We supply care homes and home-care rental firms. Their carers get hurt lifting people out of bed, so we want a powered care bed with a detachable reclining wheelchair that takes a person from lying to sitting, and out of the room, without a lift.

1. One carer does the whole transfer, for a user of up to 100 kg, by pushing and by buttons.
2. The bed stands with its head to a wall and little room at its foot. The free floor is a strip 1.2 m wide on the sleeper's right.
3. Complete bed with its chair: at most 2,350 x 1,150 mm and 225 kg, mattresses and side rails included.
4. Chair at most 700 mm wide, for doors.
5. Lying deck, under the mattress: down to 500 mm or lower for getting out, up to 650 mm or higher for nursing. Back rises at least 60 degrees and knees at least 25, over the full width.
6. The chair goes from flat to a back angle of at least 65 degrees within 45 s, and does this up and down ten times on one charge. Our chargers have a 5.5 x 2.1 mm plug.
7. Each armrest bears 650 N from a user who pushes himself up. Nothing hard may stand above the mattress while someone lies across the full width.
8. The bed must not rise with the chair half in place. Motion stops when the button is let go. ISO 13482 applies.
9. Mains 230 V, 200 W. Indoor use, wiped daily with disinfectant.
10. 300 a year, at a works cost of 4,000 euros or less.
11. The maker is a tube and sheet metal fabricator with a powder line. He has no budget for press dies, and can drill or ream a welded frame but not mill it.

# The design

## What the room and the user ask

The user must not be lifted, so he has to lie on the chair before it becomes a chair. The chair is therefore part of the lying surface, and the bed must raise and fold it like its own deck.

Loads on the lift: user 100 kg, chair with mattress 64 kg, and an allowance of 120 kg for upper frame, deck, boards and rails. That is 284 kg, or 2,790 N.

## Which way the chair leaves, and what carries it

| Choice | Taken | Alternative | Why it loses |
|---|---|---|---|
| Exit | Deck split lengthwise; one half leaves sideways | Chair leaves at the foot end | Bed 2.1 m plus flat chair 1.95 m needs 4 m of floor |
| Docked chair | Rides on the bed's frame | Stands on its wheels | Its deck stays at 425 while the bed's rises to 735 |
| Lift | Two arm sets, one actuator | Two telescopic columns | Only 289 mm from floor to frame for a stroke of 325; two drives to keep level |
| Chair motion | One actuator and a linkage | Separate drives for back and legs | Each adds an actuator and a motor channel; the cost aim speaks against it |
| Armrest | Two telescoping stages | One sliding tube | It must sink 366; with 80 of overlap its foot would end below the floor |

Each deck half is 430 wide with a gap of 30, so the deck is 1,945 x 890. Both halves have hinges at the same places and share bars, sheets and foam blocks. That saves fixtures and tools.

## Lifting beside an open bay

The bay leaves no room for a lift in the middle. The arms pivot near the two ends of the base and are 420 long. Rollers at their tips run in channels under the frame. Two links of 210 on the foot arms keep the rise vertical; a plain parallelogram would carry the deck 250 mm along the room.

At the docking level an arm reaches 415 mm sideways: 2,790 x 0.415 = 1,160 N m. The actuator has a lever of 152 mm there, so it pushes with 7.6 kN of its 10 kN. The lever falls to 138 at the top, but the arms then reach only 164, which asks 3.3 kN. The stroke used is 161 mm; at 3 mm/s the full rise takes 54 s.

The foot arms take about 70% of the load at the bottom, since their tips stand 420 from the middle and the head arms' 960. The tie between the arm sets then pulls with 8 kN.

## Catching the chair

The bed dips to 410, and the chair's base rolls in over two ledges with 15 mm to spare, and 5 over their keepers. Guides 772 apart centre its 765 length within 3.5 each way. As the bed rises, the ledges pick the chair up and both decks come level. Keepers 10 high shut the inner rail in. Two latches fall over it by their own weight after 35 of rise, below the lowest sleeping height of 455.

Two switches see the chair home, and two light switches look across the bay. The bed rises from its dip only if one pair reports "home" or the other "clear". A broken lead reports neither.

The buffers must be polyurethane of 90 Shore A, because the switches stand only 5 mm behind their faces. Softer ones would let the chair strike the switches.

## Folding both halves

The bed's back and leg lifters reach under the chair's half. Upper body and panels, taken as 65 kg at 350 mm, ask 223 N m. On a lever of 126 that is 1.8 kN of 6 kN. The thigh drive has the same lever and needs about 1.6 kN, an estimate.

The bed's three actuators only push, so the deck comes down by weight and is never driven onto an obstacle. That weight can still crush a foot or a hand: which gaps need guards or a stop has to be worked out under ISO 13482 before release.

## One drive for back, legs and feet

Under the chair's seat an actuator turns a crank. Its arm of 280 carries rollers that raise the back, and a tie rod turns a rocker that sets thigh and calf; two links set the foot. At flat the rollers stand 408 from the hip: 223 / 0.408 = 547 N, then 547 x 0.28 / 0.073 = 2.1 kN of 6 kN, before friction and legs.

Someone who sits down on the ankle end puts 1,000 x 370 / 114 = 3.2 kN on the front rollers. Over 158 mm to the rocker's cheek that is about 200 MPa in the solid 25 x 25 bar, so it is S355.

The panels only rest on this linkage, so the bed can lift them off it. Two hooks reach behind the crank's stub once the back is up; without them, a push on the back's handle would tip the panel forward.

## Armrests that vanish

Raised, the cap stands at 750; lowered, at 384, below the deck. A post slides 180 in its socket and the cover 186 on the post. With 650 N at the front end of the arm tubes, where a user pushes himself up, 185 from the slider, the 20 x 20 x 1.5 tube sees about 205 MPa. It is S355 too. A catch on the bed holds the chair until the inner armrest is raised.

## Making 300 a year without dies

| Pieces | Material | Process and what it asks |
|---|---|---|
| Base beams and rails, lift arms, chair rails | S355 tube and plate | Sawn or laser cut, welded; closed straight tubes are vented |
| Upper frame | S235 tube, spine S355 | Same; pivot holes finished in line after welding |
| Deck bars and sheets | S235 and DC01, back bars S355 | Laser cut; flat, but for the folded foot frame |
| Cranks, rocker, hooks | S355 | Laser cut or sawn |
| Base rail round the bay, guards, push bar, side-rail bows | S355 tube | Bent |
| Armrest posts | Aluminium 6063-T6 | Extruded to fit, slot milled, hard anodised |
| Lift and rocker rollers; other rollers | Phosphor bronze; acetal | Turned |
| Edge covers, armrest shells and caps | ABS | Moulded, walls 2.5 with draft |
| Control boxes | PC-ABS V0 | Moulded |
| End boards | Veneered plywood | Routed |
| Mattresses | Foam, coated stretch cloth | Foamed in moulds; covers formed and sewn |

One edge-cover tool serves all four places, 1,200 shots a year.

Bought in: actuators, casters, power supply, battery, bushes, shoulder screws, switches and connectors.

## Leads that move

Every low-voltage lead that enters a control box plugs into a sealed M12 socket, coded so that none fits a socket of another kind on the same box. The lift's lead runs from the frame above an arm's pivot to the arm's middle, and back to the pivot, so its length stays the same at every height. The mains cord drops at the head end, clear of the arms.

## Building and servicing

Weld and coat the frames; press in the bushes. Fit arms, tie and lift actuator to the base, then lower the upper frame and deck onto it. The lift rollers go in along their channels, and their screws from outside. Boards, rails and mattresses follow. The chair is built apart: base, electrics, back, linkage, casters, leg panels, armrests. Actuators hang on pins with clips, so each can be changed alone.

## Check against the brief

| Need | Verdict |
|---|---|
| 1. One carer, 100 kg | Not met until the flat chair has its end supports; drive forces suffice by calculation, structure and pushing effort to be tested |
| 2. Strip of 1.2 m | Met: the chair comes out within 640 mm of the bed's side |
| 3. Size | Met: 2,103 x 1,044 of 2,350 x 1,150, over handset and trailing casters |
| 3. Mass | To be weighed: budget 179 kg, but the pieces add up to about 203; both are under 225, yet without the chair's end supports |
| 4. Chair width | Met: 620 of 700, with casters turned sideways |
| 5. Deck heights | Met: 455 to 735, for 500 or lower and 650 or higher |
| 5. Back and knees | Met: 70 and 28 degrees, for at least 60 and 25 |
| 6. Chair back and time | Met: 75 degrees, for at least 65; 175 mm at 5 mm/s is 35 s of 45 |
| 6. Ten cycles | To be tested: 10 x 70 s x 4 A = 0.8 Ah of 2 Ah, but a lead battery gives less than its rating at 4 A |
| 6. Charger plug | Met: 5.5 x 2.1 |
| 7. Armrest load | To be tested |
| 7. Nothing above the mattress | Met with the armrests lowered, their caps at 384 under a deck at 425; boards and side rails stand beside the mattress |
| 8. Interlock and release | Switches and momentary keys provided; control program and ISO 13482 to be tested |
| 9. Mains | Met: one actuator at a time, 24 V x 4 A = 96 W of 200 |
| 9. Wiping | Coated steel, sealed boxes, waterproof covers; to be tested |
| 10. Cost | Not costed: the works cost has to be worked out against 4,000 euros; the single chair drive and the shared deck pieces serve it |
| 11. Maker's limits | Met: no press dies, no milling of frames |

Weak spots, both still open:

- Flat and outside the bay, the chair's head end overhangs the rear caster stems by 687 mm. By estimate 270 to 450 N on that end tips the occupied chair. A longer wheelbase would need a longer bay, and the foot arms' rollers already stand just beyond its wall. The foot end is no seat there either: 1,000 N at the ankle, 385 mm beyond the front stems, is 385 N m, and the empty chair's 64 kg hold only about 200. Nobody may lean or sit on either end. A yellow label on the outer armrest's cap says so: the mattress overhangs the deck's bars by 15 and would hide it there, but the lowered cap lies in sight beside the mattress. That is not enough: before release both ends need supports that fold away over the bed's frame and roll along under the chair whenever it is flat outside the bay, within the 22 kg left below 225, and the empty chair must pass a tipping test with 100 kg on either end. Until then nobody may lie on the chair outside the bay. Still to be worked out is how they fold into the 49 mm between the bed's trays and the docked chair's deck, past the lifters' arms, and what brings them down before the chair has left the bay. The model still lacks these end supports.
- The pieces exceed their mass budget by about 24 kg. The heaviest have to be lightened, and the end supports' weight counted in.

design.py (build123d, millimetres) builds the pieces and their assembly, and ends with product, the parts list, where each made piece names the folder of its shop programs. Its other words: bodies: what moves as one, the first standing still; joins: how the copies of a body hold; joints: a tree, each at 0 in the pose drawn; stops: copies that meet at the end of a range; loops: pins that close a linkage; followers: pushed along until they touch; springs: their two ends; cables: drawn only; order: each copy with the way it comes from, and how far; show: about six seconds of the product at work; slings: cloth or cord fast to two bodies; carries: the load of its use; yearly: how many are made in a year; spec: the ratings, loads, sizes and flows of such a product; drives: what moves each axis; tools: tool points with their payload. Part 1 of 5:

FILE: design.py
"""Care bed with a side-docking reclining wheelchair. x runs from head to foot, the bay opens toward -y."""

import math
from collections import defaultdict
from contextlib import contextmanager
from functools import cache

from build123d import *


# ---- Stock sections: width, height, wall
FRAME_TUBE = (25, 50, 2)
BASE_TUBE = (25, 40, 2)
DECK_TUBE = (20, 20, 1.5)
HOLDER_TUBE = (30, 60, 1.5)
LIFT_CHANNEL = (40, 25, 4)
RAIL_CHANNEL = (30, 18, 3)
ROCKER_BAR, CHASSIS_CROSS_TUBE = (25, 25), (40, 40, 3)  # bear a sitter of 100 kg at the ankle
LINK_T, HEAVY_T, ARM_T = 6, 10, 12  # plate for links, for brackets and levers, and for the lift arms
PLUG_TIGHT = 0.04  # of the ribs of a tube plug
VENT = 4  # lets the air out of a tube that is welded shut
LEAD_IN = 1  # at the end of a shaft that is pushed through other pieces

# ---- Pivots
SMALL_PIVOT = dict(d=8, shoulder=8, m=6, thread=6, head=13, high=5, seat=10, bush=6.5, flange=15)
LARGE_PIVOT = dict(d=16, shoulder=13, m=12, thread=12, head=24, high=8, seat=18, bush=12, flange=24)
CRANK_PIVOT = dict(d=12, shoulder=8, m=10, thread=8, head=18, high=6, seat=14, bush=7, flange=20)
ROLLER_PIVOT = dict(d=12, shoulder=12.5, m=10, thread=12, head=18, high=7)
FLANGE_T, END_PLAY = 1.5, 0.5  # the room for a bush's flange, and what the flange leaves of it
FORK_GAP = 25
FORK_Y = (FORK_GAP + LINK_T) / 2
PIN_D, PIN_HOLE, PIN_GRIP, PIN_TAIL = 10, 10.2, 37.5, 3
PIN_HEAD, PIN_LEAD, PIN_GROOVE = (15, 2.5), 0.8, (8, 1.1)  # groove for an E-clip DIN 6799 size 8
EYE_D, EYE_L = 16, 23.5
STUB_D, STUB_L, LINK_STUB_L = 16, (14, 38, 53), 8
ROLLER_D, ROLLER_W, ROLLER_WEB, ROLLER_RECESS = 23.2, 14, 7.7, 14  # both rollers leave room for a channel as welded and coated
LIFT_ROLLER_D, LIFT_ROLLER_W = 31, 12
TAB_W, TAB_REACH = 24, 25
SPRING_D, SPRING_WIRE, SPRING_COILS, SPRING_FREE, SPRING_L = 12, 1.2, 8, 36, 25.5  # presses with 21 N as fitted
SPIGOT_L = 12  # of the tab on which a spring sits

# ---- Deck: both halves are alike
HEAD_X, HIP_X, THIGH_X, KNEE_X, ANKLE_X, TOE_X = -972.5, -140, 110, 330, 700, 972.5
THIGH_L, CALF_L = KNEE_X - THIGH_X, ANKLE_X - KNEE_X
DECK_W, HALF_Y = 430, 230
BAR_H, SHEET_T, SEAT_SHEET_T, SETBACK = 21, 1, 1.5, 20
OUTER_Y = DECK_W / 2 - LINK_T  # inside faces of the outer bars
INNER_Y = OUTER_Y - FLANGE_T - LINK_T
UNDER = BAR_H / 2 - SHEET_T - DECK_TUBE[1]  # underside of the cross tubes, from the hinge line
LIFTER_X = -690
CROSS_X = {"back": (-170, -470, LIFTER_X, -962.5), "seat": (-110, 80), "thigh": (140, 300), "calf": (370, 515, 660), "foot": (730, 880)}
FOOT_BEND = 18
VENT_SLOT, VENT_PITCH = (100, 14), (110, 55)
MATTRESS_W, MATTRESS_T, MATTRESS_END, MATTRESS_R, MATTRESS_NOSE, MATTRESS_DRAFT = 460, 100, 985, 30, 38, 1.5
CLOTH_T, ROLL_L = 1, 400  # the waterproof stretch cover, and the soft roll in each fold of the foam
FOAM_T = MATTRESS_T - CLOTH_T
FOLD_H = {"hip": 60, "thigh": FOAM_T / 2, "knee": FOAM_T / 2, "ankle": FOAM_T / 2}  # of the line about which the mattress folds
FOLD_GAP = {"hip": 82, "thigh": 94, "knee": 94, "ankle": 94}  # between the blocks
FOLD_RANGE = {"hip": (-3, 80), "thigh": (-3, 40), "knee": (-90, 3), "ankle": (-8, 85)}
SEAM_X = (0, 305)  # the cover has one panel a fold, sewn and taped to the next
HEM, HEM_R, BRIM = 2, 1.5, (20, 0.4)  # its edge turns outward, and is trimmed from a brim of the form
CORE_W, CORE_H, CORE_PITCH, CORE_END = 70, 74, 84, (16, 45)  # channels that soften the foam, and their distance from a fold and from a free end
TAPE, TAPE_Y = (90, 20, 2), (-191, -82, 82, 191)  # hold the seat block

# ---- Bed base
BEAM_X, BASE_Z, BASE_HALF, CASTER_Y = (-615, 765), 160, 355, 340
BASE_TOP, BASE_LOW = BASE_Z + BASE_TUBE[1] / 2, BASE_Z - BASE_TUBE[1] / 2
SPINE_LOW_Y, SIDE_LOW_Y = 115, 342.5
BAY_RAIL_X, BAY_RAIL_R, BRACE_RUN = 470, 80, 160
BOSS_D, BOSS_H, CASTER_THREAD = 30, 20, 12
BED_WHEEL, BED_TRAIL, BED_SWIVEL = 100, 34, (45, 130, 72, 100)
DISH_X, DISH_W, DISH_FRONT, DISH_Z, DISH_R, DISH_T = -40, 215, -80, 48, 60, 2
DISH_BACK = SPINE_LOW_Y + BASE_TUBE[0] / 2
RAIL_D, RAIL_WALL, RAIL_BAR_WALL, RAIL_POST_WALL = 19, 1.2, 1.6, 4
DISH_FLOOR = DISH_Z - RAIL_D / 2
CATCH_PLATE, CATCH_T, CATCH_SCREWS = (-78, -8, 70, 134), 4, [(-69, 125), (-44, 125), (-20, 125), (-42, 96)]
CATCH_AT = (DISH_BACK - CATCH_T - SETBACK, 84)  # the pivot lies above the hook, so that a pull draws the hook in deeper
CATCH_HOOK, CATCH_SHANK, CATCH_RAMP, CATCH_SWING = (-40, 72), (45, 57), 26, 6
CATCH_SPRING_Z, CATCH_SLOT = 54, (-69, 55, 10)  # the hook ducks into a slot of the floor

# ---- Lift: two parallel arm sets; links half as long keep the rise vertical
PIVOT_AHEAD, PIVOT_Z, ARM_L, ARM_Y = 70, 208, 420, 318.5
PIVOT_X = tuple(x + PIVOT_AHEAD for x in BEAM_X)
TORQUE_D, TORQUE_WALL = 48, 4
TIE_Y, TIE_CRANK, TIE_ANGLE = 222, 120, -57
LIFT_Y, LIFT_CRANK, LIFT_ANGLE = 170, 165, -55  # both pairs of cranks pass inside the swivel circles of the casters
LIFT_ANCHOR = (-90, 150)
LIFT_RISE, LIFT_DIP = 320, 5  # deck at 415, sleeping heights 455 to 735; it dips to 410 while the chair runs in

# ---- Upper frame, at the docking level
BED_DECK = 415
BED_Z = BED_DECK - BAR_H / 2
FRAME_TOP = BED_Z + UNDER - FRAME_TUBE[1]
FRAME_Z, FRAME_LOW = FRAME_TOP - FRAME_TUBE[1] / 2, FRAME_TOP - FRAME_TUBE[1]
END_X, SPINE_Y, SIDE_Y, BAY_X, BAY_OUT = 997, 82, 345, 395, -455
TUBE_HALF = FRAME_TUBE[0] / 2
CHANNEL_L, CHANNEL_START, ACCESS_D = 300, 22, 20
LIFT_ROLLER_Z = FRAME_LOW - LIFT_CHANNEL[2] - LIFT_ROLLER_D / 2
LEDGE_T, LEDGE_W, LEDGE_Z, LEDGE_LEAD, LIP_W, LIP_LEAD = 4, 50, 270, (14, 14), 22, (40, 12)
GUIDE_T, GUIDE_H, GUIDE_Z, GUIDE_MITRE = 5, 25, 297.5, 60  # guides and pads centre the chair's rails within 3.5 each way
PAD_Y, PAD_H, PAD_SCREWS, COUNTERSINK = (-125, -15), 45, [(9, z) for z in (-6.5, 6.5)], 9
KEEPER_X, KEEPER_H, KEEPER_PLAY, KEEPER_RAMP = 365, 10, 2, 36  # rises before the chair's rail when the bed picks it up
LEDGE_Y = (BAY_OUT, 22)
LATCH_AT, LATCH_PLAY = (-33, FRAME_TOP + SETBACK), 1.5  # hangs plumb over the chair's inner rail, and holds it down behind the keeper
LATCH_FINGER, LATCH_SHUT = (77, -36), 35  # its tip and underside, and the rise at which it leaves the striker
STRIKER_Y, STRIKER_W, STRIKER_T = 42, 16, 4
BUFFER_X, BUFFER_D, BUFFER_L = 370, 20, 20  # hard enough to stop the occupied chair short of the dock sensors
SENSOR_X, SENSOR_Z, SENSOR_D, SENSOR_NOSE, SENSOR_TAIL = 349, 298, 12, 15, 18  # faces the flat of the rail, on the floor and when carried
BAY_SENSOR_X, BAY_SENSOR_Z, BAY_SENSOR, BAY_SENSOR_HOLE, BAY_SENSOR_NOSE = 325, 308, (18, 50), 18.5, 7  # look across the bay at the height of the chair's rails
TRAY_T, TRAY_X, TRAY_Y = 0.8, (423, 979), (-SIDE_Y + 1, SPINE_Y - 2)
TRAY_SCREWS = [(x, y) for x in (450, 920) for y in (-SIDE_Y + 7, SPINE_Y - 7)]
TRAY_RIB, TRAY_RIB_AT, RAIL_BUMPER, RAIL_BUMPER_X = (120, 12, 5), (917, -217), (210, 22, 10), (-742, 636)
FRAME_BOLT_X = (-248, -322)  # in the spine, and in the far rail
SPLICE, SPLICE_T = (-56, 16, -20, 20), 2  # about the bolt
HOLDER_X, HOLDER_Y, HOLDER_L, HOLDER_Z, OUTRIGGER_AT = 631, 478, 458, 305.5, 150
POST_PITCH, SOCKET_D, SOCKET_WALL, SOCKET_L = 400, 24, 2, 66
PLUG_WELD, PLUG_WELD_AT = 6, 13  # fix each socket's foot
SOCKET_Z = HOLDER_Z - HOLDER_TUBE[1] / 2 + HOLDER_TUBE[2]
COVER_L, COVER_H, COVER_IN, WALL = 478, 96, 22.5, 2.5
COVER_Z = SOCKET_Z + SOCKET_L + WALL - COVER_H
COVER_FACE, COVER_POST = [(0, 26), (93, 24.4)], 24  # height and reach of the face, and the plain length at each end
COVER_STEPS = [(49, 26.5), (52, 22.6), (70, 22.3), (72, 19.9), (92, 19.5), (97, 16)]
SELF_TAP, SELF_TAP_CLEAR, SCREW_CLEAR = 3.3, 4.5, 6.6  # for tapping screws ST4.2, and for M6

# ---- Back and leg lifters
LIFTER_Z = BED_Z + UNDER - BASE_TUBE[1] / 2
BACK_DRIVE_Y, THIGH_DRIVE_Y, LIFTER_FAR = 160, 290, 400
BACK_REACH, LEG_X, LEG_Y = -440, (395, 930), (117, 310)
LEG_REACH = -158  # stops short of the docked chair's foot link
KNEE_PIN_Y, KNEE_PIN = -110, dict(SMALL_PIVOT, shoulder=50)
LEG_ROLLER_X, THIGH_ARM_X = 900, 295
BACK_TIP, THIGH_TIP, ANCHOR = (34, -126), (-32, -126), (345, 280)
BED_BACK_RANGE, BED_THIGH_RANGE = 70, 28

# ---- Boards and rails
BOARD_W, BOARD_T, BOARD_LOW, BOARD_CORNER, BOARD_EDGE = 925, 25, 254, (45, 75), 6
HEADBOARD_H, FOOTBOARD_H, TRIM_Z, TRIM_W, TRIM_T, TRIM_L, TRIM_PLAY = 505, 407, 300, 6, 3, 906, 0.1
BRACKET_Y, KNOB_Y, BRACKET_W, BRACKET_H, BRACKET_T, LUG_T = 205, 250, 56, 76, 8, 4
BRACKET_SCREWS = [(x, z) for x in (-19, 19) for z in (12, 64)]
BOARD_PIN_L, BOARD_PIN_HOLE = 104, 16.5  # passes both walls of the end tube
RIVET_NUT_HOLE, RIVET_NUT_HEAD = 11, 1.5
BOARD_PILOT, BOARD_PILOT_DEPTH = 2.8, 19
RAIL_L, RAIL_X, RAIL_R, RAIL_BARS = 996, 503, 45, (400, 516, 628, 740)
COPE = 3  # a coped end stops this far short of its mate's axis

# ---- Chair, drawn flat with x as when docked
CHAIR_AT, CHAIR_YAW, CHAIR_BACK, LINED_UP_Y = (-425, -1345), -19, 75, -830
SEAT_H = 425
CHAIR_Z = SEAT_H - BAR_H / 2
CHASSIS_L, CHASSIS_Y, CHASSIS_Z, CHASSIS_CROSS_X = 760, 195, 300, 282.5
CHASSIS_TOP, CHASSIS_LOW = CHASSIS_Z + BASE_TUBE[1] / 2, CHASSIS_Z - BASE_TUBE[1] / 2
STEM_X, STEM_D, STEM_TUBE, STEM_Z, STEM_SCREW_Z = (-285, 315), 32, 36, 190, 248  # central-lock stem 32 with an 11 mm hexagon
CHAIR_WHEEL, CHAIR_TRAIL, CHAIR_SWIVEL = 150, 40, (78, 90, 85, 90)
BRAKE_Z, BRAKE_AF, BRAKE_Y, BRAKE_THROW, BRAKE_LEVER = 215, 11, (-274, 213), 30, 42
PEDAL_L, BRAKE_ANGLE, PEDAL_DROOP, BRAKE_HOLE = 88, -8, 20, 14
SLEEVE_L, SLEEVE_D, SLEEVE_WALL = 50, 18, 2.5
GUARD_D, GUARD_WALL, GUARD_Z, GUARD_R, GUARD_REAR = 22, 2, 236, 44, -378
GUSSET, GUSSET_T = (115, 55, 25), 4  # length, and depth at the socket and at the tip
CRANK_AT, CRANK_L, CRANK_SHAFT, CRANK_TIE, CRANK_TIP = (-268, 376), 280, 28, (28, -39), (71, -93)
ROCKER_AT, ROCKER_TIE, ROCKER_ENDS, RAIL_DROP = (260, 361), (-44, -104), (188, 444), 26
CHAIR_ANCHOR, KNEE_LUG, ANKLE_LUG = (243, 173), (-32, -34), (-34, -37)
THIGH_RAIL_Y, TRACK_Y = 37, 26
CALF_RAIL_Y = THIGH_RAIL_Y + LINK_T + FLANGE_T
SHORT_CHANNEL, LONG_CHANNEL, BACK_RAIL_L = 118, 200, 485
BACK_BRIDGE = BACK_RAIL_L - 15
BACK_HOOK, BACK_HOOK_T, BACK_HOOK_Y, BACK_HOOK_PLAY, FINGER_H = (250, 390), 4, 12, 2, 18  # throat and tip, from the hip
PUSH_X, PUSH_L, PUSH_R, PUSH_STOP, PUSH_REST = -750, 165, 40, 25, 60
PUSH_STOWED, PUSH_SWING = 2.5, 80  # stowed, the grip leaves 27 for the fingers to the sheet and to the top cross tube
PUSH_Z = CHAIR_Z + UNDER - RAIL_D / 2
INDEX_AT, INDEX_THREAD, INDEX_PIN, INDEX_HOLE, INDEX_TRAVEL, SHIM_T = (2, -28), 12, 6, 6.2, 6, 0.3  # latches the bar, stowed and folded out
PUSH_Y = OUTER_Y - FLANGE_T - END_PLAY - STUB_L[0] - RAIL_D / 2

# ---- Armrests, drawn raised
ARMREST_X, ARMREST_Y, ARMREST_TOP = -20, 255, 750
SOCKET_TUBE, POST_TUBE, SLIDER_TUBE = (30, 60, 2), (25.5, 55.5, 2.5), (20, 50, 1.5)
SOCKET_SPAN, POST_SPAN, SLIDER_SPAN = (90, 320), (240, 525), (428, 732)
SOCKET_HOLES, SOCKET_HOLE = (210, 245), 5
POST_DROP, SLIDER_DROP, OVERTRAVEL, PLUNGER_Z = 180, 186, 2, 260
STOP_Y, STOP_Z, STOP_D, DOWEL_Y, DOWEL_D = 3, 295, 6, -4, 4  # screw and dowel pass each other in one slot
SLOT_W, SLOT_R = 13, 2
DOWEL_Z = STOP_Z + POST_DROP + (STOP_D - DOWEL_D) / 2 - OVERTRAVEL
PLUNGER_BOSS, PLUNGER_THREAD, PLUNGER_HOLE, PLUNGER_TRAVEL = (22, 18), 16, 8.5, 6.5
PLUNGER_PIN, PLUNGER_NOSE, PLUNGER_TIP = 8, 3.3, 22.2  # the cone's length, and its tip's distance from the post's axis
PULL_X, PULL_W, PULL_T, PULL_END = 55, 25, 1, (470, 500)  # webbing by which the inner armrest is drawn up between the mattresses
RELEASE_HOLE, PAWL_WINDOW, PAWL_SPACER, PAWL_NOSE, PAWL_SPRING = 9.5, 13, (15, 10, 5), 34, 100
RELEASE_Z, RELEASE_AF, RELEASE_SWING, RELEASE_SPAN = 716, 8, 5, (-215, 95)
ARM_SPAN, SHELL_Z, SHELL_NECK, SHELL_TOP, SHELL_HALF, NECK_HALF = (-315, 240), 428, 700, 730, 22, 19
ARM_SCREWS, CAP_SCREWS, ARM_TUBE_END = (-255, 175), (-200, 130), (-285, 210)
SHELL_GROOVES = [(-232, 600, 14), (-172, 565, 14), (-62, 478, 130), (45, 450, 14), (115, 450, 14), (178, 500, 14)]  # place, foot, width
SHELL_SLOT, SHELL_SLOT_TOP, SHELL_SEAT, SHELL_RIM, CAP_HALF = 13, 675, 16, 0.3, 23
CAP_RIB_X, CAP_RIB_T = range(-280, 201, 40), 1.2  # stand on the arm tubes and the slider, clear of the pull strap
SHELL_NOTCH = (24, 16)  # passes the exit catch; it is open at the foot
SHELL_WINDOW = (-100, -34, 450, 464)
WARNING_LABEL = (160, 16, 0.3)  # fits the flat of the cap, between its rounded edges

# ---- Electrics
PCB_T, STANDOFF = 1.6, 5
BED_BOX, BED_BOX_AT, BED_PCB, BED_PCB_X = (470, 150, 56), (-715, 205), (150, 136), 135
BED_ROWS = range(-50, 51, 20)
BED_BOX_HOLES = [(28 + 16 * (k % 2), y) for k, y in enumerate(BED_ROWS)]
BOX_RIM, BOX_BOSS, GASKET, GASKET_ROOM, PARTITION_X, PARTITION_GAP = 16, (8.5, 14), (5, 3), 2, 12, 7
BOX_SCREWS = [(x, s * (BED_BOX[1] / 2 + 11)) for x in (-216, -72, 72, 216) for s in (-1, 1)] + [(s * (BED_BOX[0] / 2 + 11), 0) for s in (-1, 1)]
SUPPLY, SUPPLY_X, SUPPLY_HOLES = (215, 115, 30), -120, [(x, y) for x in (-75, 75) for y in (-25, 25)]
EARTH_AT, MAINS_AT, MAINS_HOLE, SEAL_WASHER_T = (-2, -62), (-2, -45), 12.2, 1.2
SPINE_TIES, SENSOR_TIES, MAINS_TIES, BASE_TIES, LIFT_TIE, TIE_RISE = (-190, 0, 200), (-150, 150), (-840, -940), (-500, -220), -560, 5.5
ARM_CLIPS, CLIP_AT, CLIP_T = (ARM_L / 2, 93), (10.5, 4.2), 2.4
LID_T, LID_SCREWS = 1.5, [(x, y) for x in (-930, -520) for y in (SPINE_Y + 5, SIDE_Y)]
CHAIR_BOX, CHAIR_BOX_AT, CHAIR_PCB, CHAIR_PCB_X = (190, 76, 42), (-15, 362), (124, 64), -26
CHAIR_ROWS, CHAIR_BOX_HOLES = (-20, 0, 20), [(51, -22), (51, 0), (51, 22), (73, -12), (73, 12)]
PANEL_HOLE, PANEL_FACE, PANEL_TAIL, PLUG_L = 16.2, 4, 15, 36  # for sealed sockets M12 with a panel thread M16
# Codings of IEC 61076-2-101 and -111: no lead fits a socket of another kind
BED_CODINGS = {"thigh": "M", "lift": "L", "back": "K", "handset": "B", "head sensors": "A", "foot sensors": "A"}
CHAIR_CODINGS = {"battery": "T", "actuator": "L", "handset": "B", "charger": "S", "sensor": "A"}
CODINGS = {"A": ("5 pins, 60 V, 4 A", 180), "B": ("5 pins, 60 V, 4 A", 155), "K": ("5 pins, 630 V, 12 A", 130), "L": ("5 pins, 63 V, 16 A", 105),
           "M": ("6 pins, 630 V, 8 A", 80), "S": ("4 pins, 630 V, 12 A", 55), "T": ("4 pins, 63 V, 12 A", 30)}  # rating; the angle between two keys stands for the coding
PCB_INSET, GRIP_HOLE, JACK_AT, JACK_THREAD = 5, 7, (262, 335), 8
INTERLOCK = (CHASSIS_L / 2 + 2, CHASSIS_Y - TUBE_HALF - 16, CHASSIS_Z + 3)  # the face of the chair's own sensor, which looks at the bay's guide
BED_SOCKET, CHAIR_SOCKET, CHARGE_SOCKET, INTERLOCK_SOCKET, BUZZER_AT = 69, 23, (-41, -24), (-14, 15), (-20, -58)
HANDSET_SOCKET, DISPLAY_SOCKET, STOP_KEY = (-60, 11), 59, (-62, -10)
EAR_OUT, EAR_T, WASHER_T, BATTERY = 10, 4, 1.6, (180, 66, 72)
CHAIR_GASKET, CHAIR_BOX_LIP, EAR_PITCH = (3, 3), 1.5, 44
CHAIR_BOX_EARS = CHAIR_BOX[0] / 2 + EAR_OUT  # the battery has the same ears
EAR_HOLES = [(a * CHAIR_BOX_EARS, b * EAR_PITCH / 2) for a in (-1, 1) for b in (-1, 1)]
HANDSET, HANDSET_PCB, HANDSET_BACK, HANDSET_FRONT, HANDSET_WALL = (176, 54), (150, 42), 9, 12, 2
HANDSET_SCREWS, KEY_D, KEY_RISE = [(66, -13), (66, 13), (-66, 0)], 11, 1.5
BED_KEYS, CHAIR_KEYS, DISPLAY, DISPLAY_X = [(x, y) for x in (10, -8, -26, -44) for y in (-10, 10)], [(24, 0), (-4, 0)], (24, 36, 4), 41
STRIP_T, STRIP_W, HOOK_DROP, STRAP_L, STRAP_EYE, PEG = 1.5, 36, 30, 80, 13, (8, 15)

# ---- Actuators: pin to pin when drawn in, and stroke; the end switches lie just outside each axis's range
ACTUATORS = {"Lift": (365, 165), "Back": (450, 145), "Thigh": (422, 65), "Chair": (453, 175)}


# ---- Plane geometry of the linkages, in (x, z)
def add2(a, b, k=1):
    return (a[0] + k * b[0], a[1] + k * b[1])


def polar(radius, angle):
    return (radius * math.cos(math.radians(angle)), radius * math.sin(math.radians(angle)))


def heading(a, b=None):
    x, z = add2(b, a, -1) if b else a
    return math.degrees(math.atan2(z, x))


def spun(point, angle):
    return polar(math.hypot(*point), heading(point) + angle)


def elbow(a, reach_a, b, reach_b, hand):
    """Where two links from a and b meet."""
    gap = math.dist(a, b)
    return add2(a, polar(reach_a, heading(a, b) + hand * math.degrees(math.acos((reach_a**2 + gap**2 - reach_b**2) / (2 * reach_a * gap)))))


def rail_angle(hinge, roller):
    """Slope of a rail that turns about the hinge and carries the roller."""
    return heading(hinge, roller) + math.degrees(math.asin(RAIL_DROP / math.dist(hinge, roller)))


ARM_LOW = math.degrees(math.asin((LIFT_ROLLER_Z - PIVOT_Z) / ARM_L))
ARM_SWING = math.degrees(math.asin((LIFT_ROLLER_Z + LIFT_RISE - PIVOT_Z) / ARM_L)) - ARM_LOW
ARM_DIP = math.degrees(math.asin((LIFT_ROLLER_Z - LIFT_DIP - PIVOT_Z) / ARM_L)) - ARM_LOW
ARM_TIP = polar(ARM_L, 180 - ARM_LOW)

HIP, THIGH, KNEE, ANKLE = ((x, CHAIR_Z) for x in (HIP_X, THIGH_X, KNEE_X, ANKLE_X))
CRANK_FLAT = 180 - math.degrees(math.asin((CHAIR_Z - RAIL_DROP - CRANK_AT[1]) / CRANK_L))
HIP_FROM_CRANK = spun(add2(HIP, CRANK_AT, -1), CHAIR_BACK)
CRANK_TURN = 180 - math.degrees(math.asin((HIP_FROM_CRANK[1] - RAIL_DROP) / CRANK_L)) - CHAIR_BACK - CRANK_FLAT
CHAIR_TIE_L = math.dist(add2(CRANK_AT, CRANK_TIE), add2(ROCKER_AT, ROCKER_TIE))
TIE_REAR = add2(CRANK_AT, spun(CRANK_TIE, CRANK_TURN))
TIE_FRONT = elbow(ROCKER_AT, math.hypot(*ROCKER_TIE), TIE_REAR, CHAIR_TIE_L, 1)
ROCKER_TURN = heading(ROCKER_AT, TIE_FRONT) - heading(ROCKER_TIE)
REAR_ROLLER, FRONT_ROLLER = (add2(ROCKER_AT, spun(add2((x, CHAIR_Z - RAIL_DROP), ROCKER_AT, -1), ROCKER_TURN)) for x in ROCKER_ENDS)
THIGH_TURN = rail_angle(THIGH, REAR_ROLLER)
KNEE_UP = add2(THIGH, polar(THIGH_L, THIGH_TURN))
CALF_TURN = rail_angle(KNEE_UP, FRONT_ROLLER)
ANKLE_UP = add2(KNEE_UP, polar(CALF_L, CALF_TURN))
FOOT_LINK_L = math.dist(add2(KNEE, KNEE_LUG), add2(ANKLE, ANKLE_LUG))
LINK_TOP = add2(KNEE_UP, spun(KNEE_LUG, THIGH_TURN))
LINK_LOW = elbow(ANKLE_UP, math.hypot(*ANKLE_LUG), LINK_TOP, FOOT_LINK_L, 1)
FOOT_TURN = heading(ANKLE_UP, LINK_LOW) - heading(ANKLE_LUG)
PUSH_STOP_AT = spun((-PUSH_STOP, -(RAIL_D + STUB_D) / 2), PUSH_SWING)
PUSH_REST_AT = spun((-PUSH_REST, (RAIL_D + STUB_D) / 2), PUSH_STOWED)
DOCKED_FACE = CHASSIS_Y + TUBE_HALF - HALF_Y
STRIKER_TOP = LATCH_AT[1] + LATCH_FINGER[1] + LATCH_SHUT


def latch_angle(rise):
    """How far the striker holds a dock latch open."""
    edge = add2((STRIKER_Y, STRIKER_TOP - rise), LATCH_AT, -1)
    return heading(edge) - math.degrees(math.asin(LATCH_FINGER[1] / math.hypot(*edge)))


# The mattress is fast to the seat only, and slides on the other panels. Its folds lie so that it rests on all five in the sitting chair.
FOLD_TURN = {"hip": CHAIR_BACK, "thigh": THIGH_TURN, "knee": CALF_TURN - THIGH_TURN, "ankle": FOOT_TURN - CALF_TURN}
FOLD_SHIFT = {fold: (BAR_H / 2 + FOLD_H[fold]) * math.tan(math.radians(turn / 2)) for fold, turn in FOLD_TURN.items()}
FOLD_X = {"hip": HIP_X + FOLD_SHIFT["hip"], "thigh": THIGH_X - FOLD_SHIFT["thigh"], "knee": KNEE_X - 2 * FOLD_SHIFT["thigh"] - FOLD_SHIFT["knee"],
          "ankle": ANKLE_X - 2 * (FOLD_SHIFT["thigh"] + FOLD_SHIFT["knee"]) - FOLD_SHIFT["ankle"]}

# ---- Centre lines of the bent tubes
BAY_RAIL_PATH = [(BEAM_X[1] - TUBE_HALF, -SIDE_LOW_Y), (BAY_RAIL_X, -SIDE_LOW_Y), (BAY_RAIL_X, SPINE_LOW_Y - TUBE_HALF)]
DISH_PATH = [(-DISH_W / 2, DISH_BACK), (-DISH_W / 2, DISH_FRONT), (DISH_W / 2, DISH_FRONT), (DISH_W / 2, DISH_BACK)]
RAIL_HALF = (RAIL_L - RAIL_D) / 2
RAIL_PATH = [(0, RAIL_BARS[0]), (RAIL_HALF, RAIL_BARS[0]), (RAIL_HALF, RAIL_BARS[3]), (0, RAIL_BARS[3])]
SOCKET_FACES = (ARMREST_X - SOCKET_TUBE[1] / 2, ARMREST_X + SOCKET_TUBE[1] / 2)
REAR_GUARD_PATH = [(SOCKET_FACES[0], ARMREST_Y), (GUARD_REAR, ARMREST_Y), (GUARD_REAR, -ARMREST_Y), (SOCKET_FACES[0], -ARMREST_Y)]
FRONT_GUARD_PATH = [(SOCKET_FACES[1], 0), (STEM_X[1] - ARMREST_Y + CHASSIS_Y, 0), add2((STEM_X[1], ARMREST_Y - CHASSIS_Y), polar(STEM_TUBE / 2, 225))]
PUSH_PATH = [(12, PUSH_Y), (-PUSH_L, PUSH_Y), (-PUSH_L, -PUSH_Y), (12, -PUSH_Y)]

# ---- Mid lines of the folded sheets
FOOT_FRAME_PATH = [(-BAR_H / 2, OUTER_Y + LINK_T / 2), (TOE_X - ANKLE_X - LINK_T / 2, OUTER_Y + LINK_T / 2), (TOE_X - ANKLE_X - LINK_T / 2, -OUTER_Y - LINK_T / 2), (-BAR_H / 2, -OUTER_Y - LINK_T / 2)]
LEDGE_PATH = [(LIP_W, FRAME_TOP - LEDGE_T / 2), (LEDGE_T / 2, FRAME_TOP - LEDGE_T / 2), (LEDGE_T / 2, LEDGE_Z - LEDGE_T / 2), (LEDGE_W, LEDGE_Z - LEDGE_T / 2)]
HOOK_PATH = [(STRIP_T / 2, -40), (STRIP_T / 2, STRIP_T / 2), (BOARD_T + 7, STRIP_T / 2), (BOARD_T + 7, -30)]
STRIKER_PATH = [(SPINE_LOW_Y + TUBE_HALF - 4, BASE_TOP + STRIKER_T / 2), (STRIKER_Y + STRIKER_T / 2, BASE_TOP + STRIKER_T / 2), (STRIKER_Y + STRIKER_T / 2, STRIKER_TOP)]


# ======== Ways to build a piece ========
UPWARD = (Align.CENTER, Align.CENTER, Align.MIN)
DOWNWARD = (Align.CENTER, Align.CENTER, Align.MAX)


def outline(corners):
    """A face bounded like a belt round circles (x, y, radius), anticlockwise. A negative radius is an inside corner."""
    runs = []
    for a, b in zip(corners, corners[1:] + corners[:1]):
        normal = heading(a[:2], b[:2]) - math.degrees(math.acos((a[2] - b[2]) / math.dist(a[:2], b[:2])))
        runs.append((add2(a, polar(a[2], normal)), add2(b, polar(b[2], normal)), normal))
    edges = []
    for corner, before, after in zip(corners, runs[-1:] + runs[:-1], runs):
        if corner[2]:
            turn = (after[2] - before[2]) % 360 if corner[2] > 0 else -((before[2] - after[2]) % 360)
            edges.append(Edge.make_three_point_arc(before[1], add2(corner, polar(corner[2], before[2] + turn / 2)), after[0]))
        edges.append(Edge.make_line(after[0], after[1]))
    return Face(Wire(edges))


def rounded(x0, x1, y0, y1, r):
    return [(x0 + r, y0 + r, r), (x1 - r, y0 + r, r), (x1 - r, y1 - r, r), (x0 + r, y1 - r, r)]


def plate(thick, corners, holes=(), hexagon=0, slots=()):
    """A flat blank about z = 0, with holes (x, y, d), slots (x, y, long, wide) along x, and a hexagon at the origin."""
    with BuildPart() as part:
        with BuildSketch():
            add(outline(corners))
            for x, y, d in holes:
                with Locations((x, y)):
                    Circle(d / 2, mode=Mode.SUBTRACT)
            for x, y, long, wide in slots:
                with Locations((x, y)):
                    SlotOverall(long, wide, mode=Mode.SUBTRACT)
            if hexagon:
                RegularPolygon(hexagon / 2, 6, major_radius=False, mode=Mode.SUBTRACT)
        extrude(amount=thick / 2, both=True)
    return part.part


def link(length, holes, width=BAR_H):
    return plate(LINK_T, [(0, 0, width / 2), (length, 0, width / 2)], [(0, 0, holes[0]), (length, 0, holes[1])])


def drilled(blank, holes, taper=0):
    """The blank with holes (start, way, d, depth)."""
    with BuildPart() as part:
        add(blank)
        for start, way, d, depth in holes:
            with BuildSketch(Plane(start, z_dir=way)):
                Circle(d / 2)
            extrude(amount=depth, taper=taper, mode=Mode.SUBTRACT)
    return part.part


def tube_section(section):
    width, height, wall = section
    with BuildSketch() as sketch:
        RectangleRounded(width, height, 2 * wall)
        RectangleRounded(width - 2 * wall, height - 2 * wall, wall, mode=Mode.SUBTRACT)
    return sketch.sketch


def tube(section, length, top=(), across=(), through=(), vent=True):
    """Rectangular tube along x about its middle. Holes: top (x, y, d) in the upper wall, across (x, d) along y, through (x, d) along z."""
    width, height, wall = section
    with BuildPart() as part:
        extrude(Plane.YZ * tube_section(section), length / 2, both=True)
    holes = [((x, y, height / 2), (0, 0, -1), d, wall) for x, y, d in top] + [((x, -width / 2, 0), (0, 1, 0), d, width) for x, d in across]
    holes += [((x, 0, height / 2), (0, 0, -1), d, height) for x, d in through]
    if vent and not holes:
        holes = [((length / 5, 0, -height / 2), (0, 0, 1), VENT, wall)]
    return drilled(part.part, holes)


def bar(length, d=0, bore=0, hexagon=0):
    """Round or hexagon bar, or round tube, from z = 0 up."""
    with BuildPart() as part:
        with BuildSketch():
            if hexagon:
                RegularPolygon(hexagon / 2, 6, major_radius=False)
            else:
                Circle(d / 2)
            if bore:
                Circle(bore / 2, mode=Mode.SUBTRACT)
        extrude(amount=length)
    return part.part


def pointed(blank, across):
    """The bar with a lead-in at z = 0."""
    tip = across / 2 - LEAD_IN
    with BuildPart() as part:
        add(blank)
        add(turned([(tip, 0), (across, 0), (across, across - tip)]), mode=Mode.SUBTRACT)
    return part.part


def square_bar(length, section):
    with BuildPart() as part:
        Box(length, *section)
    return part.part


def channel(section, length):
    """Channel along x about its middle; the back lies in z = 0 and the flanges point up."""
    height, flange, wall = section
    with BuildPart() as part:
        with BuildSketch(Plane.YZ):
            Rectangle(height, flange, align=(Align.CENTER, Align.MIN))
            with Locations((0, wall)):
                Rectangle(height - 2 * wall, flange, align=(Align.CENTER, Align.MIN), mode=Mode.SUBTRACT)
        extrude(amount=length / 2, both=True)
    return part.part


def coped(length, ends, wall):
    """Rail tube along x from 0, hollowed to sit on a like tube along z at the given ends."""
    with BuildPart() as part:
        with BuildSketch(Plane.YZ.offset(COPE * (0 in ends))):
            Circle(RAIL_D / 2)
            Circle(RAIL_D / 2 - wall, mode=Mode.SUBTRACT)
        extrude(amount=length - COPE * len(ends))
        with Locations(*[(x, 0) for x in ends]):
            Cylinder(RAIL_D / 2, 2 * RAIL_D, mode=Mode.SUBTRACT)
    return part.part


def bent(path, radius, d=0, wall=0, section=None):
    """A tube bent in the plane z = 0."""
    with BuildPart() as part:
        with BuildLine() as line:
            FilletPolyline(*path, radius=radius)
        way = Vector(*add2(path[1], path[0], -1)).normalized()
        with BuildSketch(Plane(path[0], x_dir=Vector(0, 0, 1).cross(way), z_dir=way)):
            if section:
                add(tube_section(section))
            else:
                Circle(d / 2)
                Circle(d / 2 - wall, mode=Mode.SUBTRACT)
        sweep(path=line.line)
    return part.part


def folded(path, thick, radius, width):
    """A strip whose mid line follows the path, with that inner bend radius; its width lies along z about 0."""
    with BuildPart() as part:
        with BuildLine() as line:
            FilletPolyline(*path, radius=radius + thick / 2)
        way = Vector(*add2(path[1], path[0], -1)).normalized()
        with BuildSketch(Plane(path[0], x_dir=(0, 0, 1), z_dir=way)):
            Rectangle(width, thick)
        sweep(path=line.line)
    return part.part


def turned(profile):
    """A round piece from its half section (radius, z)."""
    with BuildPart() as part:
        with BuildSketch(Plane.XZ):
            with BuildLine():
                Polyline(*profile, close=True)
            make_face()
        revolve(axis=Axis.Z)
    return part.part


def drafted(corners, height, edge=0, draft=2, start=0):
    """A block on the outline that narrows upward, with its top edge rounded."""
    with BuildPart() as part:
        extrude(Pos(0, 0, start) * outline(corners), height - start, dir=(0, 0, 1), taper=draft)
        if edge:
            fillet(part.faces().sort_by(Axis.Z)[-1].edges(), edge)
    return part.part


def inset(corners, by):
    return [(x, y, r - by) for x, y, r in corners]


def boss(x, y, low, high, d):
    """A drafted post that hangs from high to low."""
    with BuildPart() as part:
        with Locations((x, y, low)):
            Cone(d / 2, d / 2 + (high - low) * math.tan(math.radians(1)), high - low, align=UPWARD)
    return part.part


# ======== Pivots and rollers ========
PIN_PROFILE = [(0, PIN_HEAD[1]), (PIN_HEAD[0] / 2, PIN_HEAD[1]), (PIN_HEAD[0] / 2, 0), (PIN_D / 2, 0), (PIN_D / 2, -PIN_GRIP),
               (PIN_GROOVE[0] / 2, -PIN_GRIP), (PIN_GROOVE[0] / 2, -PIN_GRIP - PIN_GROOVE[1]), (PIN_D / 2, -PIN_GRIP - PIN_GROOVE[1]),
               (PIN_D / 2, PIN_LEAD - PIN_GRIP - PIN_GROOVE[1] - PIN_TAIL), (PIN_D / 2 - PIN_LEAD, -PIN_GRIP - PIN_GROOVE[1] - PIN_TAIL), (0, -PIN_GRIP - PIN_GROOVE[1] - PIN_TAIL)]
SEAT, TAPPED, BIG_SEAT, BIG_TAPPED = SMALL_PIVOT["seat"], SMALL_PIVOT["m"], LARGE_PIVOT["seat"], LARGE_PIVOT["m"]
ROLLER_BORE, LIFT_ROLLER_BORE, ROLLER_EDGE = 8.2, 12.2, 0.8


def make_pivot_pin():
    return turned(PIN_PROFILE)


def roller(d, width, bore, recess=()):
    inside = [(recess[0] / 2, width), (recess[0] / 2, recess[1]), (bore / 2, recess[1])] if recess else [(bore / 2, width)]
    return turned([(bore / 2, 0), (d / 2, 0), (d / 2, width - ROLLER_EDGE), (d / 2 - ROLLER_EDGE, width), *inside])


def make_roller():
    return roller(ROLLER_D, ROLLER_W, ROLLER_BORE, (ROLLER_RECESS, ROLLER_WEB))


def make_rocker_roller():
    return make_roller()


def make_lift_roller():
    return roller(LIFT_ROLLER_D, LIFT_ROLLER_W, LIFT_ROLLER_BORE)


def make_pivot_eye():
    return bar(EYE_L, EYE_D, PIN_HOLE)


def make_short_stub():
    return bar(STUB_L[0], STUB_D, TAPPED)


def make_link_stub():
    return bar(LINK_STUB_L, STUB_D, TAPPED)


def stub(length, d=STUB_D, tapped=TAPPED, deep=10):
    return drilled(bar(length, d), [((0, 0, 0), (0, 0, 1), tapped, deep), ((0, 0, length), (0, 0, -1), tapped, deep)])


def make_roller_stub():
    return stub(STUB_L[1])


def make_wide_roller_stub():
    return stub(STUB_L[2])


def make_roller_tab():
    return plate(HEAVY_T, [(0, 0, TAB_W / 2), (-TAB_W / 2, -TAB_REACH, 0), (TAB_W / 2, -TAB_REACH, 0)], [(0, 0, TAPPED)])


DOCK_TAB_TOP = SENSOR_Z + 11


def make_dock_tab():
    edge, wall = BAY_X - LEDGE_W, BAY_X - 2 * LEDGE_T
    corners = [(edge, LEDGE_Z, 0), (wall, LEDGE_Z, 0), (wall - 4, DOCK_TAB_TOP - 4, 4), (SENSOR_X, SENSOR_Z, DOCK_TAB_TOP - SENSOR_Z)]
    return plate(LINK_T, corners, [(BUFFER_X, SENSOR_Z, TAPPED), (SENSOR_X, SENSOR_Z, SENSOR_D)])


def make_catch_spring():
    """The room it fills when fitted."""
    return bar(SPRING_L, SPRING_D, SPRING_D - 2 * SPRING_WIRE)


def spigot(x, y, s):
    """The corners of the tab that carries a spring, on an edge that looks toward s times x."""
    half = s * LINK_T / 2
    return [(x, y - half, 0), (x + s * SPIGOT_L, y - half, 0), (x + s * SPIGOT_L, y + half, 0), (x, y + half, 0)]


# ======== Bed base ========
BASE_RAIL_L = BEAM_X[1] - BEAM_X[0] - BASE_TUBE[0]


def make_base_beam():
    return tube(BASE_TUBE, 2 * BASE_HALF)


def make_base_rail():
    return drilled(tube(BASE_TUBE, BASE_RAIL_L, vent=False), [((x - middle(BEAM_X), 0, -BASE_TUBE[1] / 2), (0, 0, 1), SCREW_CLEAR, BASE_TUBE[2]) for x in BASE_TIES])


def make_base_cross_tube():
    return tube(BASE_TUBE, SIDE_LOW_Y - SPINE_LOW_Y - BASE_TUBE[0] - LINK_T)


def make_base_bay_rail():
    return bent(BAY_RAIL_PATH, BAY_RAIL_R, section=BASE_TUBE)


def make_base_brace():
    half = BRACE_RUN / math.sqrt(2)
    with BuildPart() as part:
        add(tube(BASE_TUBE, 2 * half + 2 * BASE_TUBE[0]))
        for s in (-1, 1):
            split(bisect_by=Plane((s * half, 0, 0), z_dir=(-s, 1, 0)))
    return part.part


def make_caster_boss():
    return bar(BOSS_H, BOSS_D, CASTER_THREAD)


def make_lift_bracket():
    foot = TUBE_HALF - PIVOT_AHEAD
    return plate(HEAVY_T, [(0, 0, 22), (foot, BASE_TOP - PIVOT_Z, 0), (foot, BASE_LOW - PIVOT_Z, 0), (0, BASE_LOW - PIVOT_Z + 10, 10)], [(0, 0, BIG_SEAT)])


def make_lift_fork():
    face = DISH_X - TUBE_HALF - LIFT_ANCHOR[0]
    return plate(LINK_T, [(0, 0, 14), (face, BASE_LOW - LIFT_ANCHOR[1], 0), (face, BASE_TOP - LIFT_ANCHOR[1], 0)], [(0, 0, PIN_HOLE)])


def make_dish_post():
    low, wide = DISH_FLOOR - DISH_T, DISH_W / 2 + RAIL_D / 2 + 3
    half = [(wide - 3, low + 3, 3), (wide - 10, DISH_Z + 6, 10), (72, DISH_Z + 28, -12), (55, BASE_TOP - 9, 5)]
    return plate(LINK_T, half + [(-x, y, r) for x, y, r in half[::-1]], [(x - DISH_X, z, 4) for x, z in CATCH_SCREWS])


def make_dish_rim():
    return bent(DISH_PATH, DISH_R, RAIL_D, RAIL_WALL)


def make_dish_floor():
    half, r = DISH_W / 2 + 2, DISH_R + 2
    corners = [(r - half, DISH_FRONT + DISH_R, r), (half - r, DISH_FRONT + DISH_R, r), (half, DISH_BACK, 0), (-half, DISH_BACK, 0)]
    front, back, wide = CATCH_SLOT
    with BuildPart() as part:
        add(plate(DISH_T, corners))
        with BuildSketch():
            with Locations((ARMREST_X - DISH_X, (front + back) / 2)):
                RectangleRounded(wide, back - front, 2)
        extrude(amount=DISH_T, both=True, mode=Mode.SUBTRACT)
    return part.part


def make_latch_striker():
    return folded(STRIKER_PATH, STRIKER_T, STRIKER_T, STRIKER_W)


def make_catch_plate():
    return plate(CATCH_T, rounded(*CATCH_PLATE, 4), [(x, z, SELF_TAP_CLEAR) for x, z in CATCH_SCREWS])


def make_exit_catch():
    """A hook with a ramp, drawn in y and z. Its spring lifts it until the horn above the pivot lies on the plate."""
    (y, z), (face, top), (low, high) = CATCH_AT, CATCH_HOOK, CATCH_SHANK
    back, foot = DISH_BACK - SPRING_L, CATCH_SPRING_Z - SPRING_D / 2
    corners = [(y + SETBACK - 4, z + 22, 4), (y, z, 11), (y - 40, high + 20, -20), (face, high, 0), (face + 2, top, 0), (face - 2, top, 0), (face - CATCH_RAMP, high, 0),
               (face - CATCH_RAMP + 4, low + 4, 4), (back - 3, foot, 3), *spigot(back, CATCH_SPRING_Z, 1), (back, foot + 15, 0), (y + 12, z - 10, 4)]
    return plate(LINK_T, corners, [(y, z, SEAT)])


# ======== Lift ========
TORQUE_L = 2 * (ARM_Y - ARM_T)
LIFT_TIE_L = PIVOT_X[1] - PIVOT_X[0]
TIE_END = 18

def make_torque_tube():
    return drilled(bar(TORQUE_L, TORQUE_D, TORQUE_D - 2 * TORQUE_WALL), [((0, -TORQUE_D / 2, TORQUE_L / 2), (0, 1, 0), VENT, 2 * TORQUE_WALL)])


def make_lift_arm():
    return plate(ARM_T, [(0, 0, 33), (ARM_L, 0, 16)], [(0, 0, BIG_TAPPED), *[(x, 0, TAPPED) for x in ARM_CLIPS], (ARM_L, 0, ROLLER_PIVOT["m"]), (70, 0, 26), (115, 0, 24), (160, 0, 22), (260, 0, 20), (305, 0, 18)])


def crank(length):
    return plate(LINK_T, [(0, 0, 34), (length, 0, 14)], [(0, 0, TORQUE_D + 0.3), (length, 0, PIN_HOLE)])


def make_tie_crank():
    return crank(TIE_CRANK)


def make_lift_crank():
    return crank(LIFT_CRANK)


def tie(length):
    return tube(DECK_TUBE, length + 2 * TIE_END, across=[(s * length / 2, EYE_D) for s in (-1, 1)])


def make_lift_tie_tube():
    return tie(LIFT_TIE_L)


def make_guide_link():
    return link(ARM_L / 2, (SEAT, SEAT))


def make_lift_channel():
    return drilled(channel(LIFT_CHANNEL, CHANNEL_L), [((s * (CHANNEL_L / 2 - CHANNEL_START), 0, 0), (0, 0, 1), ACCESS_D, LIFT_CHANNEL[2]) for s in (-1, 1)])


def make_guide_lug():
    top = FRAME_LOW - LIFT_ROLLER_Z
    return plate(LINK_T, [(0, 0, 11), (TUBE_HALF, top, 0), (-TUBE_HALF, top, 0)], [(0, 0, TAPPED)])


# ======== Upper frame ========
LONG_RAIL_L = 2 * (END_X - TUBE_HALF)
SHORT_RAIL_X = (BAY_X + FRAME_TUBE[0], END_X - TUBE_HALF)
BAY_TUBE_Y = (BAY_OUT, SPINE_Y - TUBE_HALF)
BEARER_Y = (SPINE_Y - TUBE_HALF - 6, LIFTER_FAR)


def middle(span):
    return (span[0] + span[1]) / 2


def extent(span):
    return abs(span[1] - span[0])


def make_frame_spine():
    holes = [(s * x, y - SPINE_Y, SELF_TAP) for x, y in TRAY_SCREWS if y > 0 for s in (-1, 1)]
    blank = tube(FRAME_TUBE, LONG_RAIL_L, holes + [(x, y - SPINE_Y, SELF_TAP) for x, y in LID_SCREWS if y < HALF_Y])
    sides = [((x, -TUBE_HALF, 0), (0, 1, 0), d, FRAME_TUBE[2]) for x, d in [(FRAME_BOLT_X[0], RIVET_NUT_HOLE), *[(x, SCREW_CLEAR) for x in SPINE_TIES]]]
    sides += [((x, TUBE_HALF, 0), (0, -1, 0), SCREW_CLEAR, FRAME_TUBE[2]) for x in SENSOR_TIES]
    sides += [((e * BAY_SENSOR_X, -TUBE_HALF, BAY_SENSOR_Z - FRAME_Z), (0, 1, 0), BAY_SENSOR_HOLE, FRAME_TUBE[0]) for e in (-1, 1)]
    return drilled(blank, sides + [((x, 0, -FRAME_TUBE[1] / 2), (0, 0, 1), SCREW_CLEAR, FRAME_TUBE[2]) for x in SENSOR_TIES + MAINS_TIES])


def make_splice_plate():
    return plate(SPLICE_T, rounded(*SPLICE, 3), [(0, 0, RIVET_NUT_HOLE)])


def make_frame_far_rail():
    blank = tube(FRAME_TUBE, LONG_RAIL_L, [(x, 0, SELF_TAP) for x, y in LID_SCREWS if y > HALF_Y])
    return drilled(blank, [((FRAME_BOLT_X[1], TUBE_HALF, 0), (0, -1, 0), RIVET_NUT_HOLE, FRAME_TUBE[2]), ((LIFT_TIE, -TUBE_HALF, 0), (0, 1, 0), SCREW_CLEAR, FRAME_TUBE[2])])


def short_rail(s):
    return tube(FRAME_TUBE, extent(SHORT_RAIL_X), [(s * (x - middle(SHORT_RAIL_X)), y + SIDE_Y, 4) for x, y in TRAY_SCREWS if y < 0])


def make_frame_head_rail():
    return short_rail(-1)


def make_frame_foot_rail():
    return short_rail(1)


def make_frame_end_tube():
    return tube(FRAME_TUBE, 2 * (SIDE_Y + TUBE_HALF), [(s * KNOB_Y, 0, RIVET_NUT_HOLE) for s in (-1, 1)], through=[(s * BRACKET_Y, BOARD_PIN_HOLE) for s in (-1, 1)])


def make_frame_bay_tube():
    return tube(FRAME_TUBE, extent(BAY_TUBE_Y), vent=False)


def make_frame_near_cross_tube():
    return tube(FRAME_TUBE, SPINE_Y + SIDE_Y - FRAME_TUBE[0])


def make_frame_far_cross_tube():
    return tube(FRAME_TUBE, SIDE_Y - SPINE_Y - FRAME_TUBE[0])


def make_seat_bearer():
    return tube(FRAME_TUBE, extent(BEARER_Y), vent=False)


def make_hinge_lug():
    face = CROSS_X["seat"][0] - TUBE_HALF - HIP_X
    return plate(HEAVY_T, [(0, 0, 11), (face - 4, UNDER - 42, 4), (face, UNDER - 46, 0), (face, UNDER - 4, 0)], [(0, 0, EYE_D)])


def make_actuator_fork():
    face = BAY_X - ANCHOR[0]
    return plate(LINK_T, [(0, 0, 14), (face, FRAME_LOW - ANCHOR[1], 0), (face, FRAME_TOP - 4 - ANCHOR[1], 0)], [(0, 0, PIN_HOLE)])


def make_bay_ledge():
    """Carries one end of the chair's base, which its lip keeps from tipping. Both ends are alike, so that one piece suits both walls."""
    half = extent(LEDGE_Y) / 2
    with BuildPart() as part:
        add(folded(LEDGE_PATH, LEDGE_T, LEDGE_T, 2 * half))
        for top, edge, (long, deep) in ((LEDGE_Z, LEDGE_W, LEDGE_LEAD), (FRAME_TOP, LIP_W, LIP_LEAD)):
            with BuildSketch(Plane.XZ.offset(-top)):
                for s in (-1, 1):
                    with BuildLine():
                        Polyline((edge, s * half), (edge - deep, s * half), (edge, s * (half - long)), close=True)
                    make_face()
            extrude(amount=LEDGE_T, dir=(0, -1, 0), mode=Mode.SUBTRACT)
    return drilled(part.part, [((0, GUIDE_Z + z, s * (PAD_Y[0] + y - middle(LEDGE_Y))), (1, 0, 0), 4, LEDGE_T) for y, z in PAD_SCREWS for s in (-1, 1)])


GUIDE_LEAD = GUIDE_T * math.tan(math.radians(GUIDE_MITRE))
GUIDE_L = PAD_Y[0] - BAY_OUT - GUIDE_LEAD / 2


def make_bay_guide():
    """Runs along x from the middle of its mitred end; +y looks into the bay."""
    return plate(GUIDE_H, [(-GUIDE_LEAD / 2, -GUIDE_T / 2, 0), (GUIDE_L, -GUIDE_T / 2, 0), (GUIDE_L, GUIDE_T / 2, 0), (GUIDE_LEAD / 2, GUIDE_T / 2, 0)])


def make_dock_pad():
    """Continues the guide where the docked rail rubs as the bed picks it up; +z looks into the bay."""
    with BuildPart() as part:
        Box(extent(PAD_Y), PAD_H, GUIDE_T, align=(Align.MIN, Align.CENTER, Align.MAX))
        with Locations(*PAD_SCREWS):
            CounterSinkHole(SELF_TAP_CLEAR / 2, COUNTERSINK / 2, counter_sink_angle=90)
    return part.part


def make_dock_keeper():
    """The rail rides in over the ramp, and the chamfer draws it home."""
    return plate(ARM_T, [(0, 0, 0), (0, KEEPER_H - 2, 0), (-2.5, KEEPER_H, 0), (-8, KEEPER_H, 0), (-KEEPER_RAMP, 2, 0), (-KEEPER_RAMP, 0, 0)])


def make_dock_latch():
    """Drawn shut, in y and z about its pivot. Its weight lays the heel on the dock tab; a pull on the sole passes through the pivot."""
    sole, (tip, finger) = LEDGE_Z + BASE_TUBE[1] + LATCH_PLAY - LATCH_AT[1], LATCH_FINGER
    heel = add2((DOCKED_FACE + BUFFER_L + LINK_T / 2, DOCK_TAB_TOP + 4), LATCH_AT, -1)
    corners = [(0, 0, 11), (-2, sole + 1.5, 1.5), (10, sole, 0), (*heel, 4), (52, finger - 6, -6), (tip, finger + 5, 5)]
    return plate(LINK_T, corners, [(0, 0, SEAT)])


def tray(s):
    x0, x1 = sorted(s * x for x in TRAY_X)
    return plate(TRAY_T, rounded(x0, x1, *TRAY_Y, 5), [(s * x, y, SELF_TAP_CLEAR) for x, y in TRAY_SCREWS])


def make_head_tray():
    return tray(-1)


def make_foot_tray():
    return tray(1)


def make_outrigger():
    return tube(BASE_TUBE, HOLDER_Y - HOLDER_TUBE[0] / 2 - SIDE_Y - TUBE_HALF)


def make_rail_holder():
    blank = tube(HOLDER_TUBE, HOLDER_L, [(s * POST_PITCH / 2, 0, SOCKET_D) for s in (-1, 1)])
    return drilled(blank, [((s * POST_PITCH / 2 + d * PLUG_WELD_AT, 0, -HOLDER_TUBE[1] / 2), (0, 0, 1), PLUG_WELD, HOLDER_TUBE[2]) for s in (-1, 1) for d in (-1, 1)])


def make_rail_socket():
    return bar(SOCKET_L, SOCKET_D, SOCKET_D - 2 * SOCKET_WALL)


def make_holder_end():
    return plate(LINK_T, rounded(-9, 9, -HOLDER_TUBE[1] / 2, HOLDER_TUBE[1] / 2, 2), [(0, 0, TAPPED)])


def edge_cover_body(wall=0):
    """The cover's skin, or with a wall the room inside it. The stepped face looks toward +y."""
    rows = [(z - 0.4 * wall * (z > 0), reach, z / 60) for z, reach in COVER_FACE] + [(COVER_H - wall, COVER_FACE[-1][1] - 2.5 + 0.6 * wall, 4 - 0.6 * wall)]
    with BuildPart() as part:
        for z, reach, lean in rows:
            with BuildSketch(Plane.XY.offset(z)):
                add(outline(inset(rounded(lean - COVER_L / 2, COVER_L / 2 - lean, lean + z / 40 - COVER_IN, reach, 12), wall)))
        loft(ruled=True)
        for z, reach in COVER_STEPS:
            with BuildSketch(Plane.XY.offset(z - 0.4 * wall)):
                with Locations((0, reach - wall)):
                    Rectangle(COVER_L + 2 * (wall - COVER_POST + z / 60), COVER_IN, align=(Align.CENTER, Align.MIN))
        loft(ruled=True, mode=Mode.SUBTRACT)
    return part.part


def edge_cover_blank():
    notch = FRAME_LOW + BASE_TUBE[1] + 1 - COVER_Z
    with BuildPart() as part:
        add(edge_cover_body())
        add(edge_cover_body(WALL), mode=Mode.SUBTRACT)
        with BuildSketch(Plane.XZ.offset(COVER_IN / 2)):
            with Locations(*[(s * OUTRIGGER_AT, notch / 2) for s in (-1, 1)]):
                Trapezoid(BASE_TUBE[0] + 18, notch, 86)
        extrude(amount=COVER_IN, mode=Mode.SUBTRACT)
        with Locations(*[(s * POST_PITCH / 2, 0, COVER_H) for s in (-1, 1)]):
            Cylinder((RAIL_D + 2) / 2, 4 * WALL, mode=Mode.SUBTRACT)
    return part.part


def make_edge_cover():
    return drilled(edge_cover_blank(), [((s * COVER_L / 2, 0, HOLDER_Z - COVER_Z), (-s, 0, 0), SCREW_CLEAR, 3 * WALL) for s in (-1, 1)])


# ======== Deck panels ========
def make_outer_cross_tube():
    return tube(DECK_TUBE, 2 * OUTER_Y)


def make_inner_cross_tube():
    return tube(DECK_TUBE, 2 * INNER_Y)


def make_back_bar():
    length = HIP_X - HEAD_X
    return plate(LINK_T, [(0, 0, BAR_H / 2), (length - 3, 3 - BAR_H / 2, 3), (length - 3, BAR_H / 2 - 3, 3)], [(0, 0, SEAT)])


def make_seat_bar():
    return link(THIGH_X - HIP_X, (TAPPED, TAPPED))


def make_thigh_bar():
    return link(THIGH_L, (SEAT, SEAT))


def make_calf_bar():
    return link(CALF_L, (TAPPED, TAPPED))


def make_foot_frame():
    with BuildPart() as part:
        add(folded(FOOT_FRAME_PATH, LINK_T, FOOT_BEND, BAR_H))
        with BuildSketch(Plane.XZ):
            Rectangle(BAR_H, 2 * BAR_H, align=(Align.MAX, Align.CENTER))
            Circle(BAR_H / 2, mode=Mode.SUBTRACT)
            Circle(SEAT / 2)
        extrude(amount=DECK_W, both=True, mode=Mode.SUBTRACT)
    return part.part


def panel_sheet(panel, x0, x1, half, nose=3, thick=SHEET_T):
    """The vented skin of a panel; the slots run the way it spans, from cross tube to cross tube."""
    slots = []
    for a, b in zip(sorted(CROSS_X[panel]), sorted(CROSS_X[panel])[1:]):
        rows = int((b - a - 30) // VENT_PITCH[0])
        slots += [((a + b) / 2 + (k - (rows - 1) / 2) * VENT_PITCH[0], j * VENT_PITCH[1], *VENT_SLOT) for k in range(rows) for j in range(-3, 4)]
    return plate(thick, [(x0 + 3, 3 - half, 3), (x1 - nose, nose - half, nose), (x1 - nose, half - nose, nose), (x0 + 3, half - 3, 3)], slots=slots)


def make_back_sheet():
    return panel_sheet("back", HEAD_X, HIP_X - SETBACK, OUTER_Y)
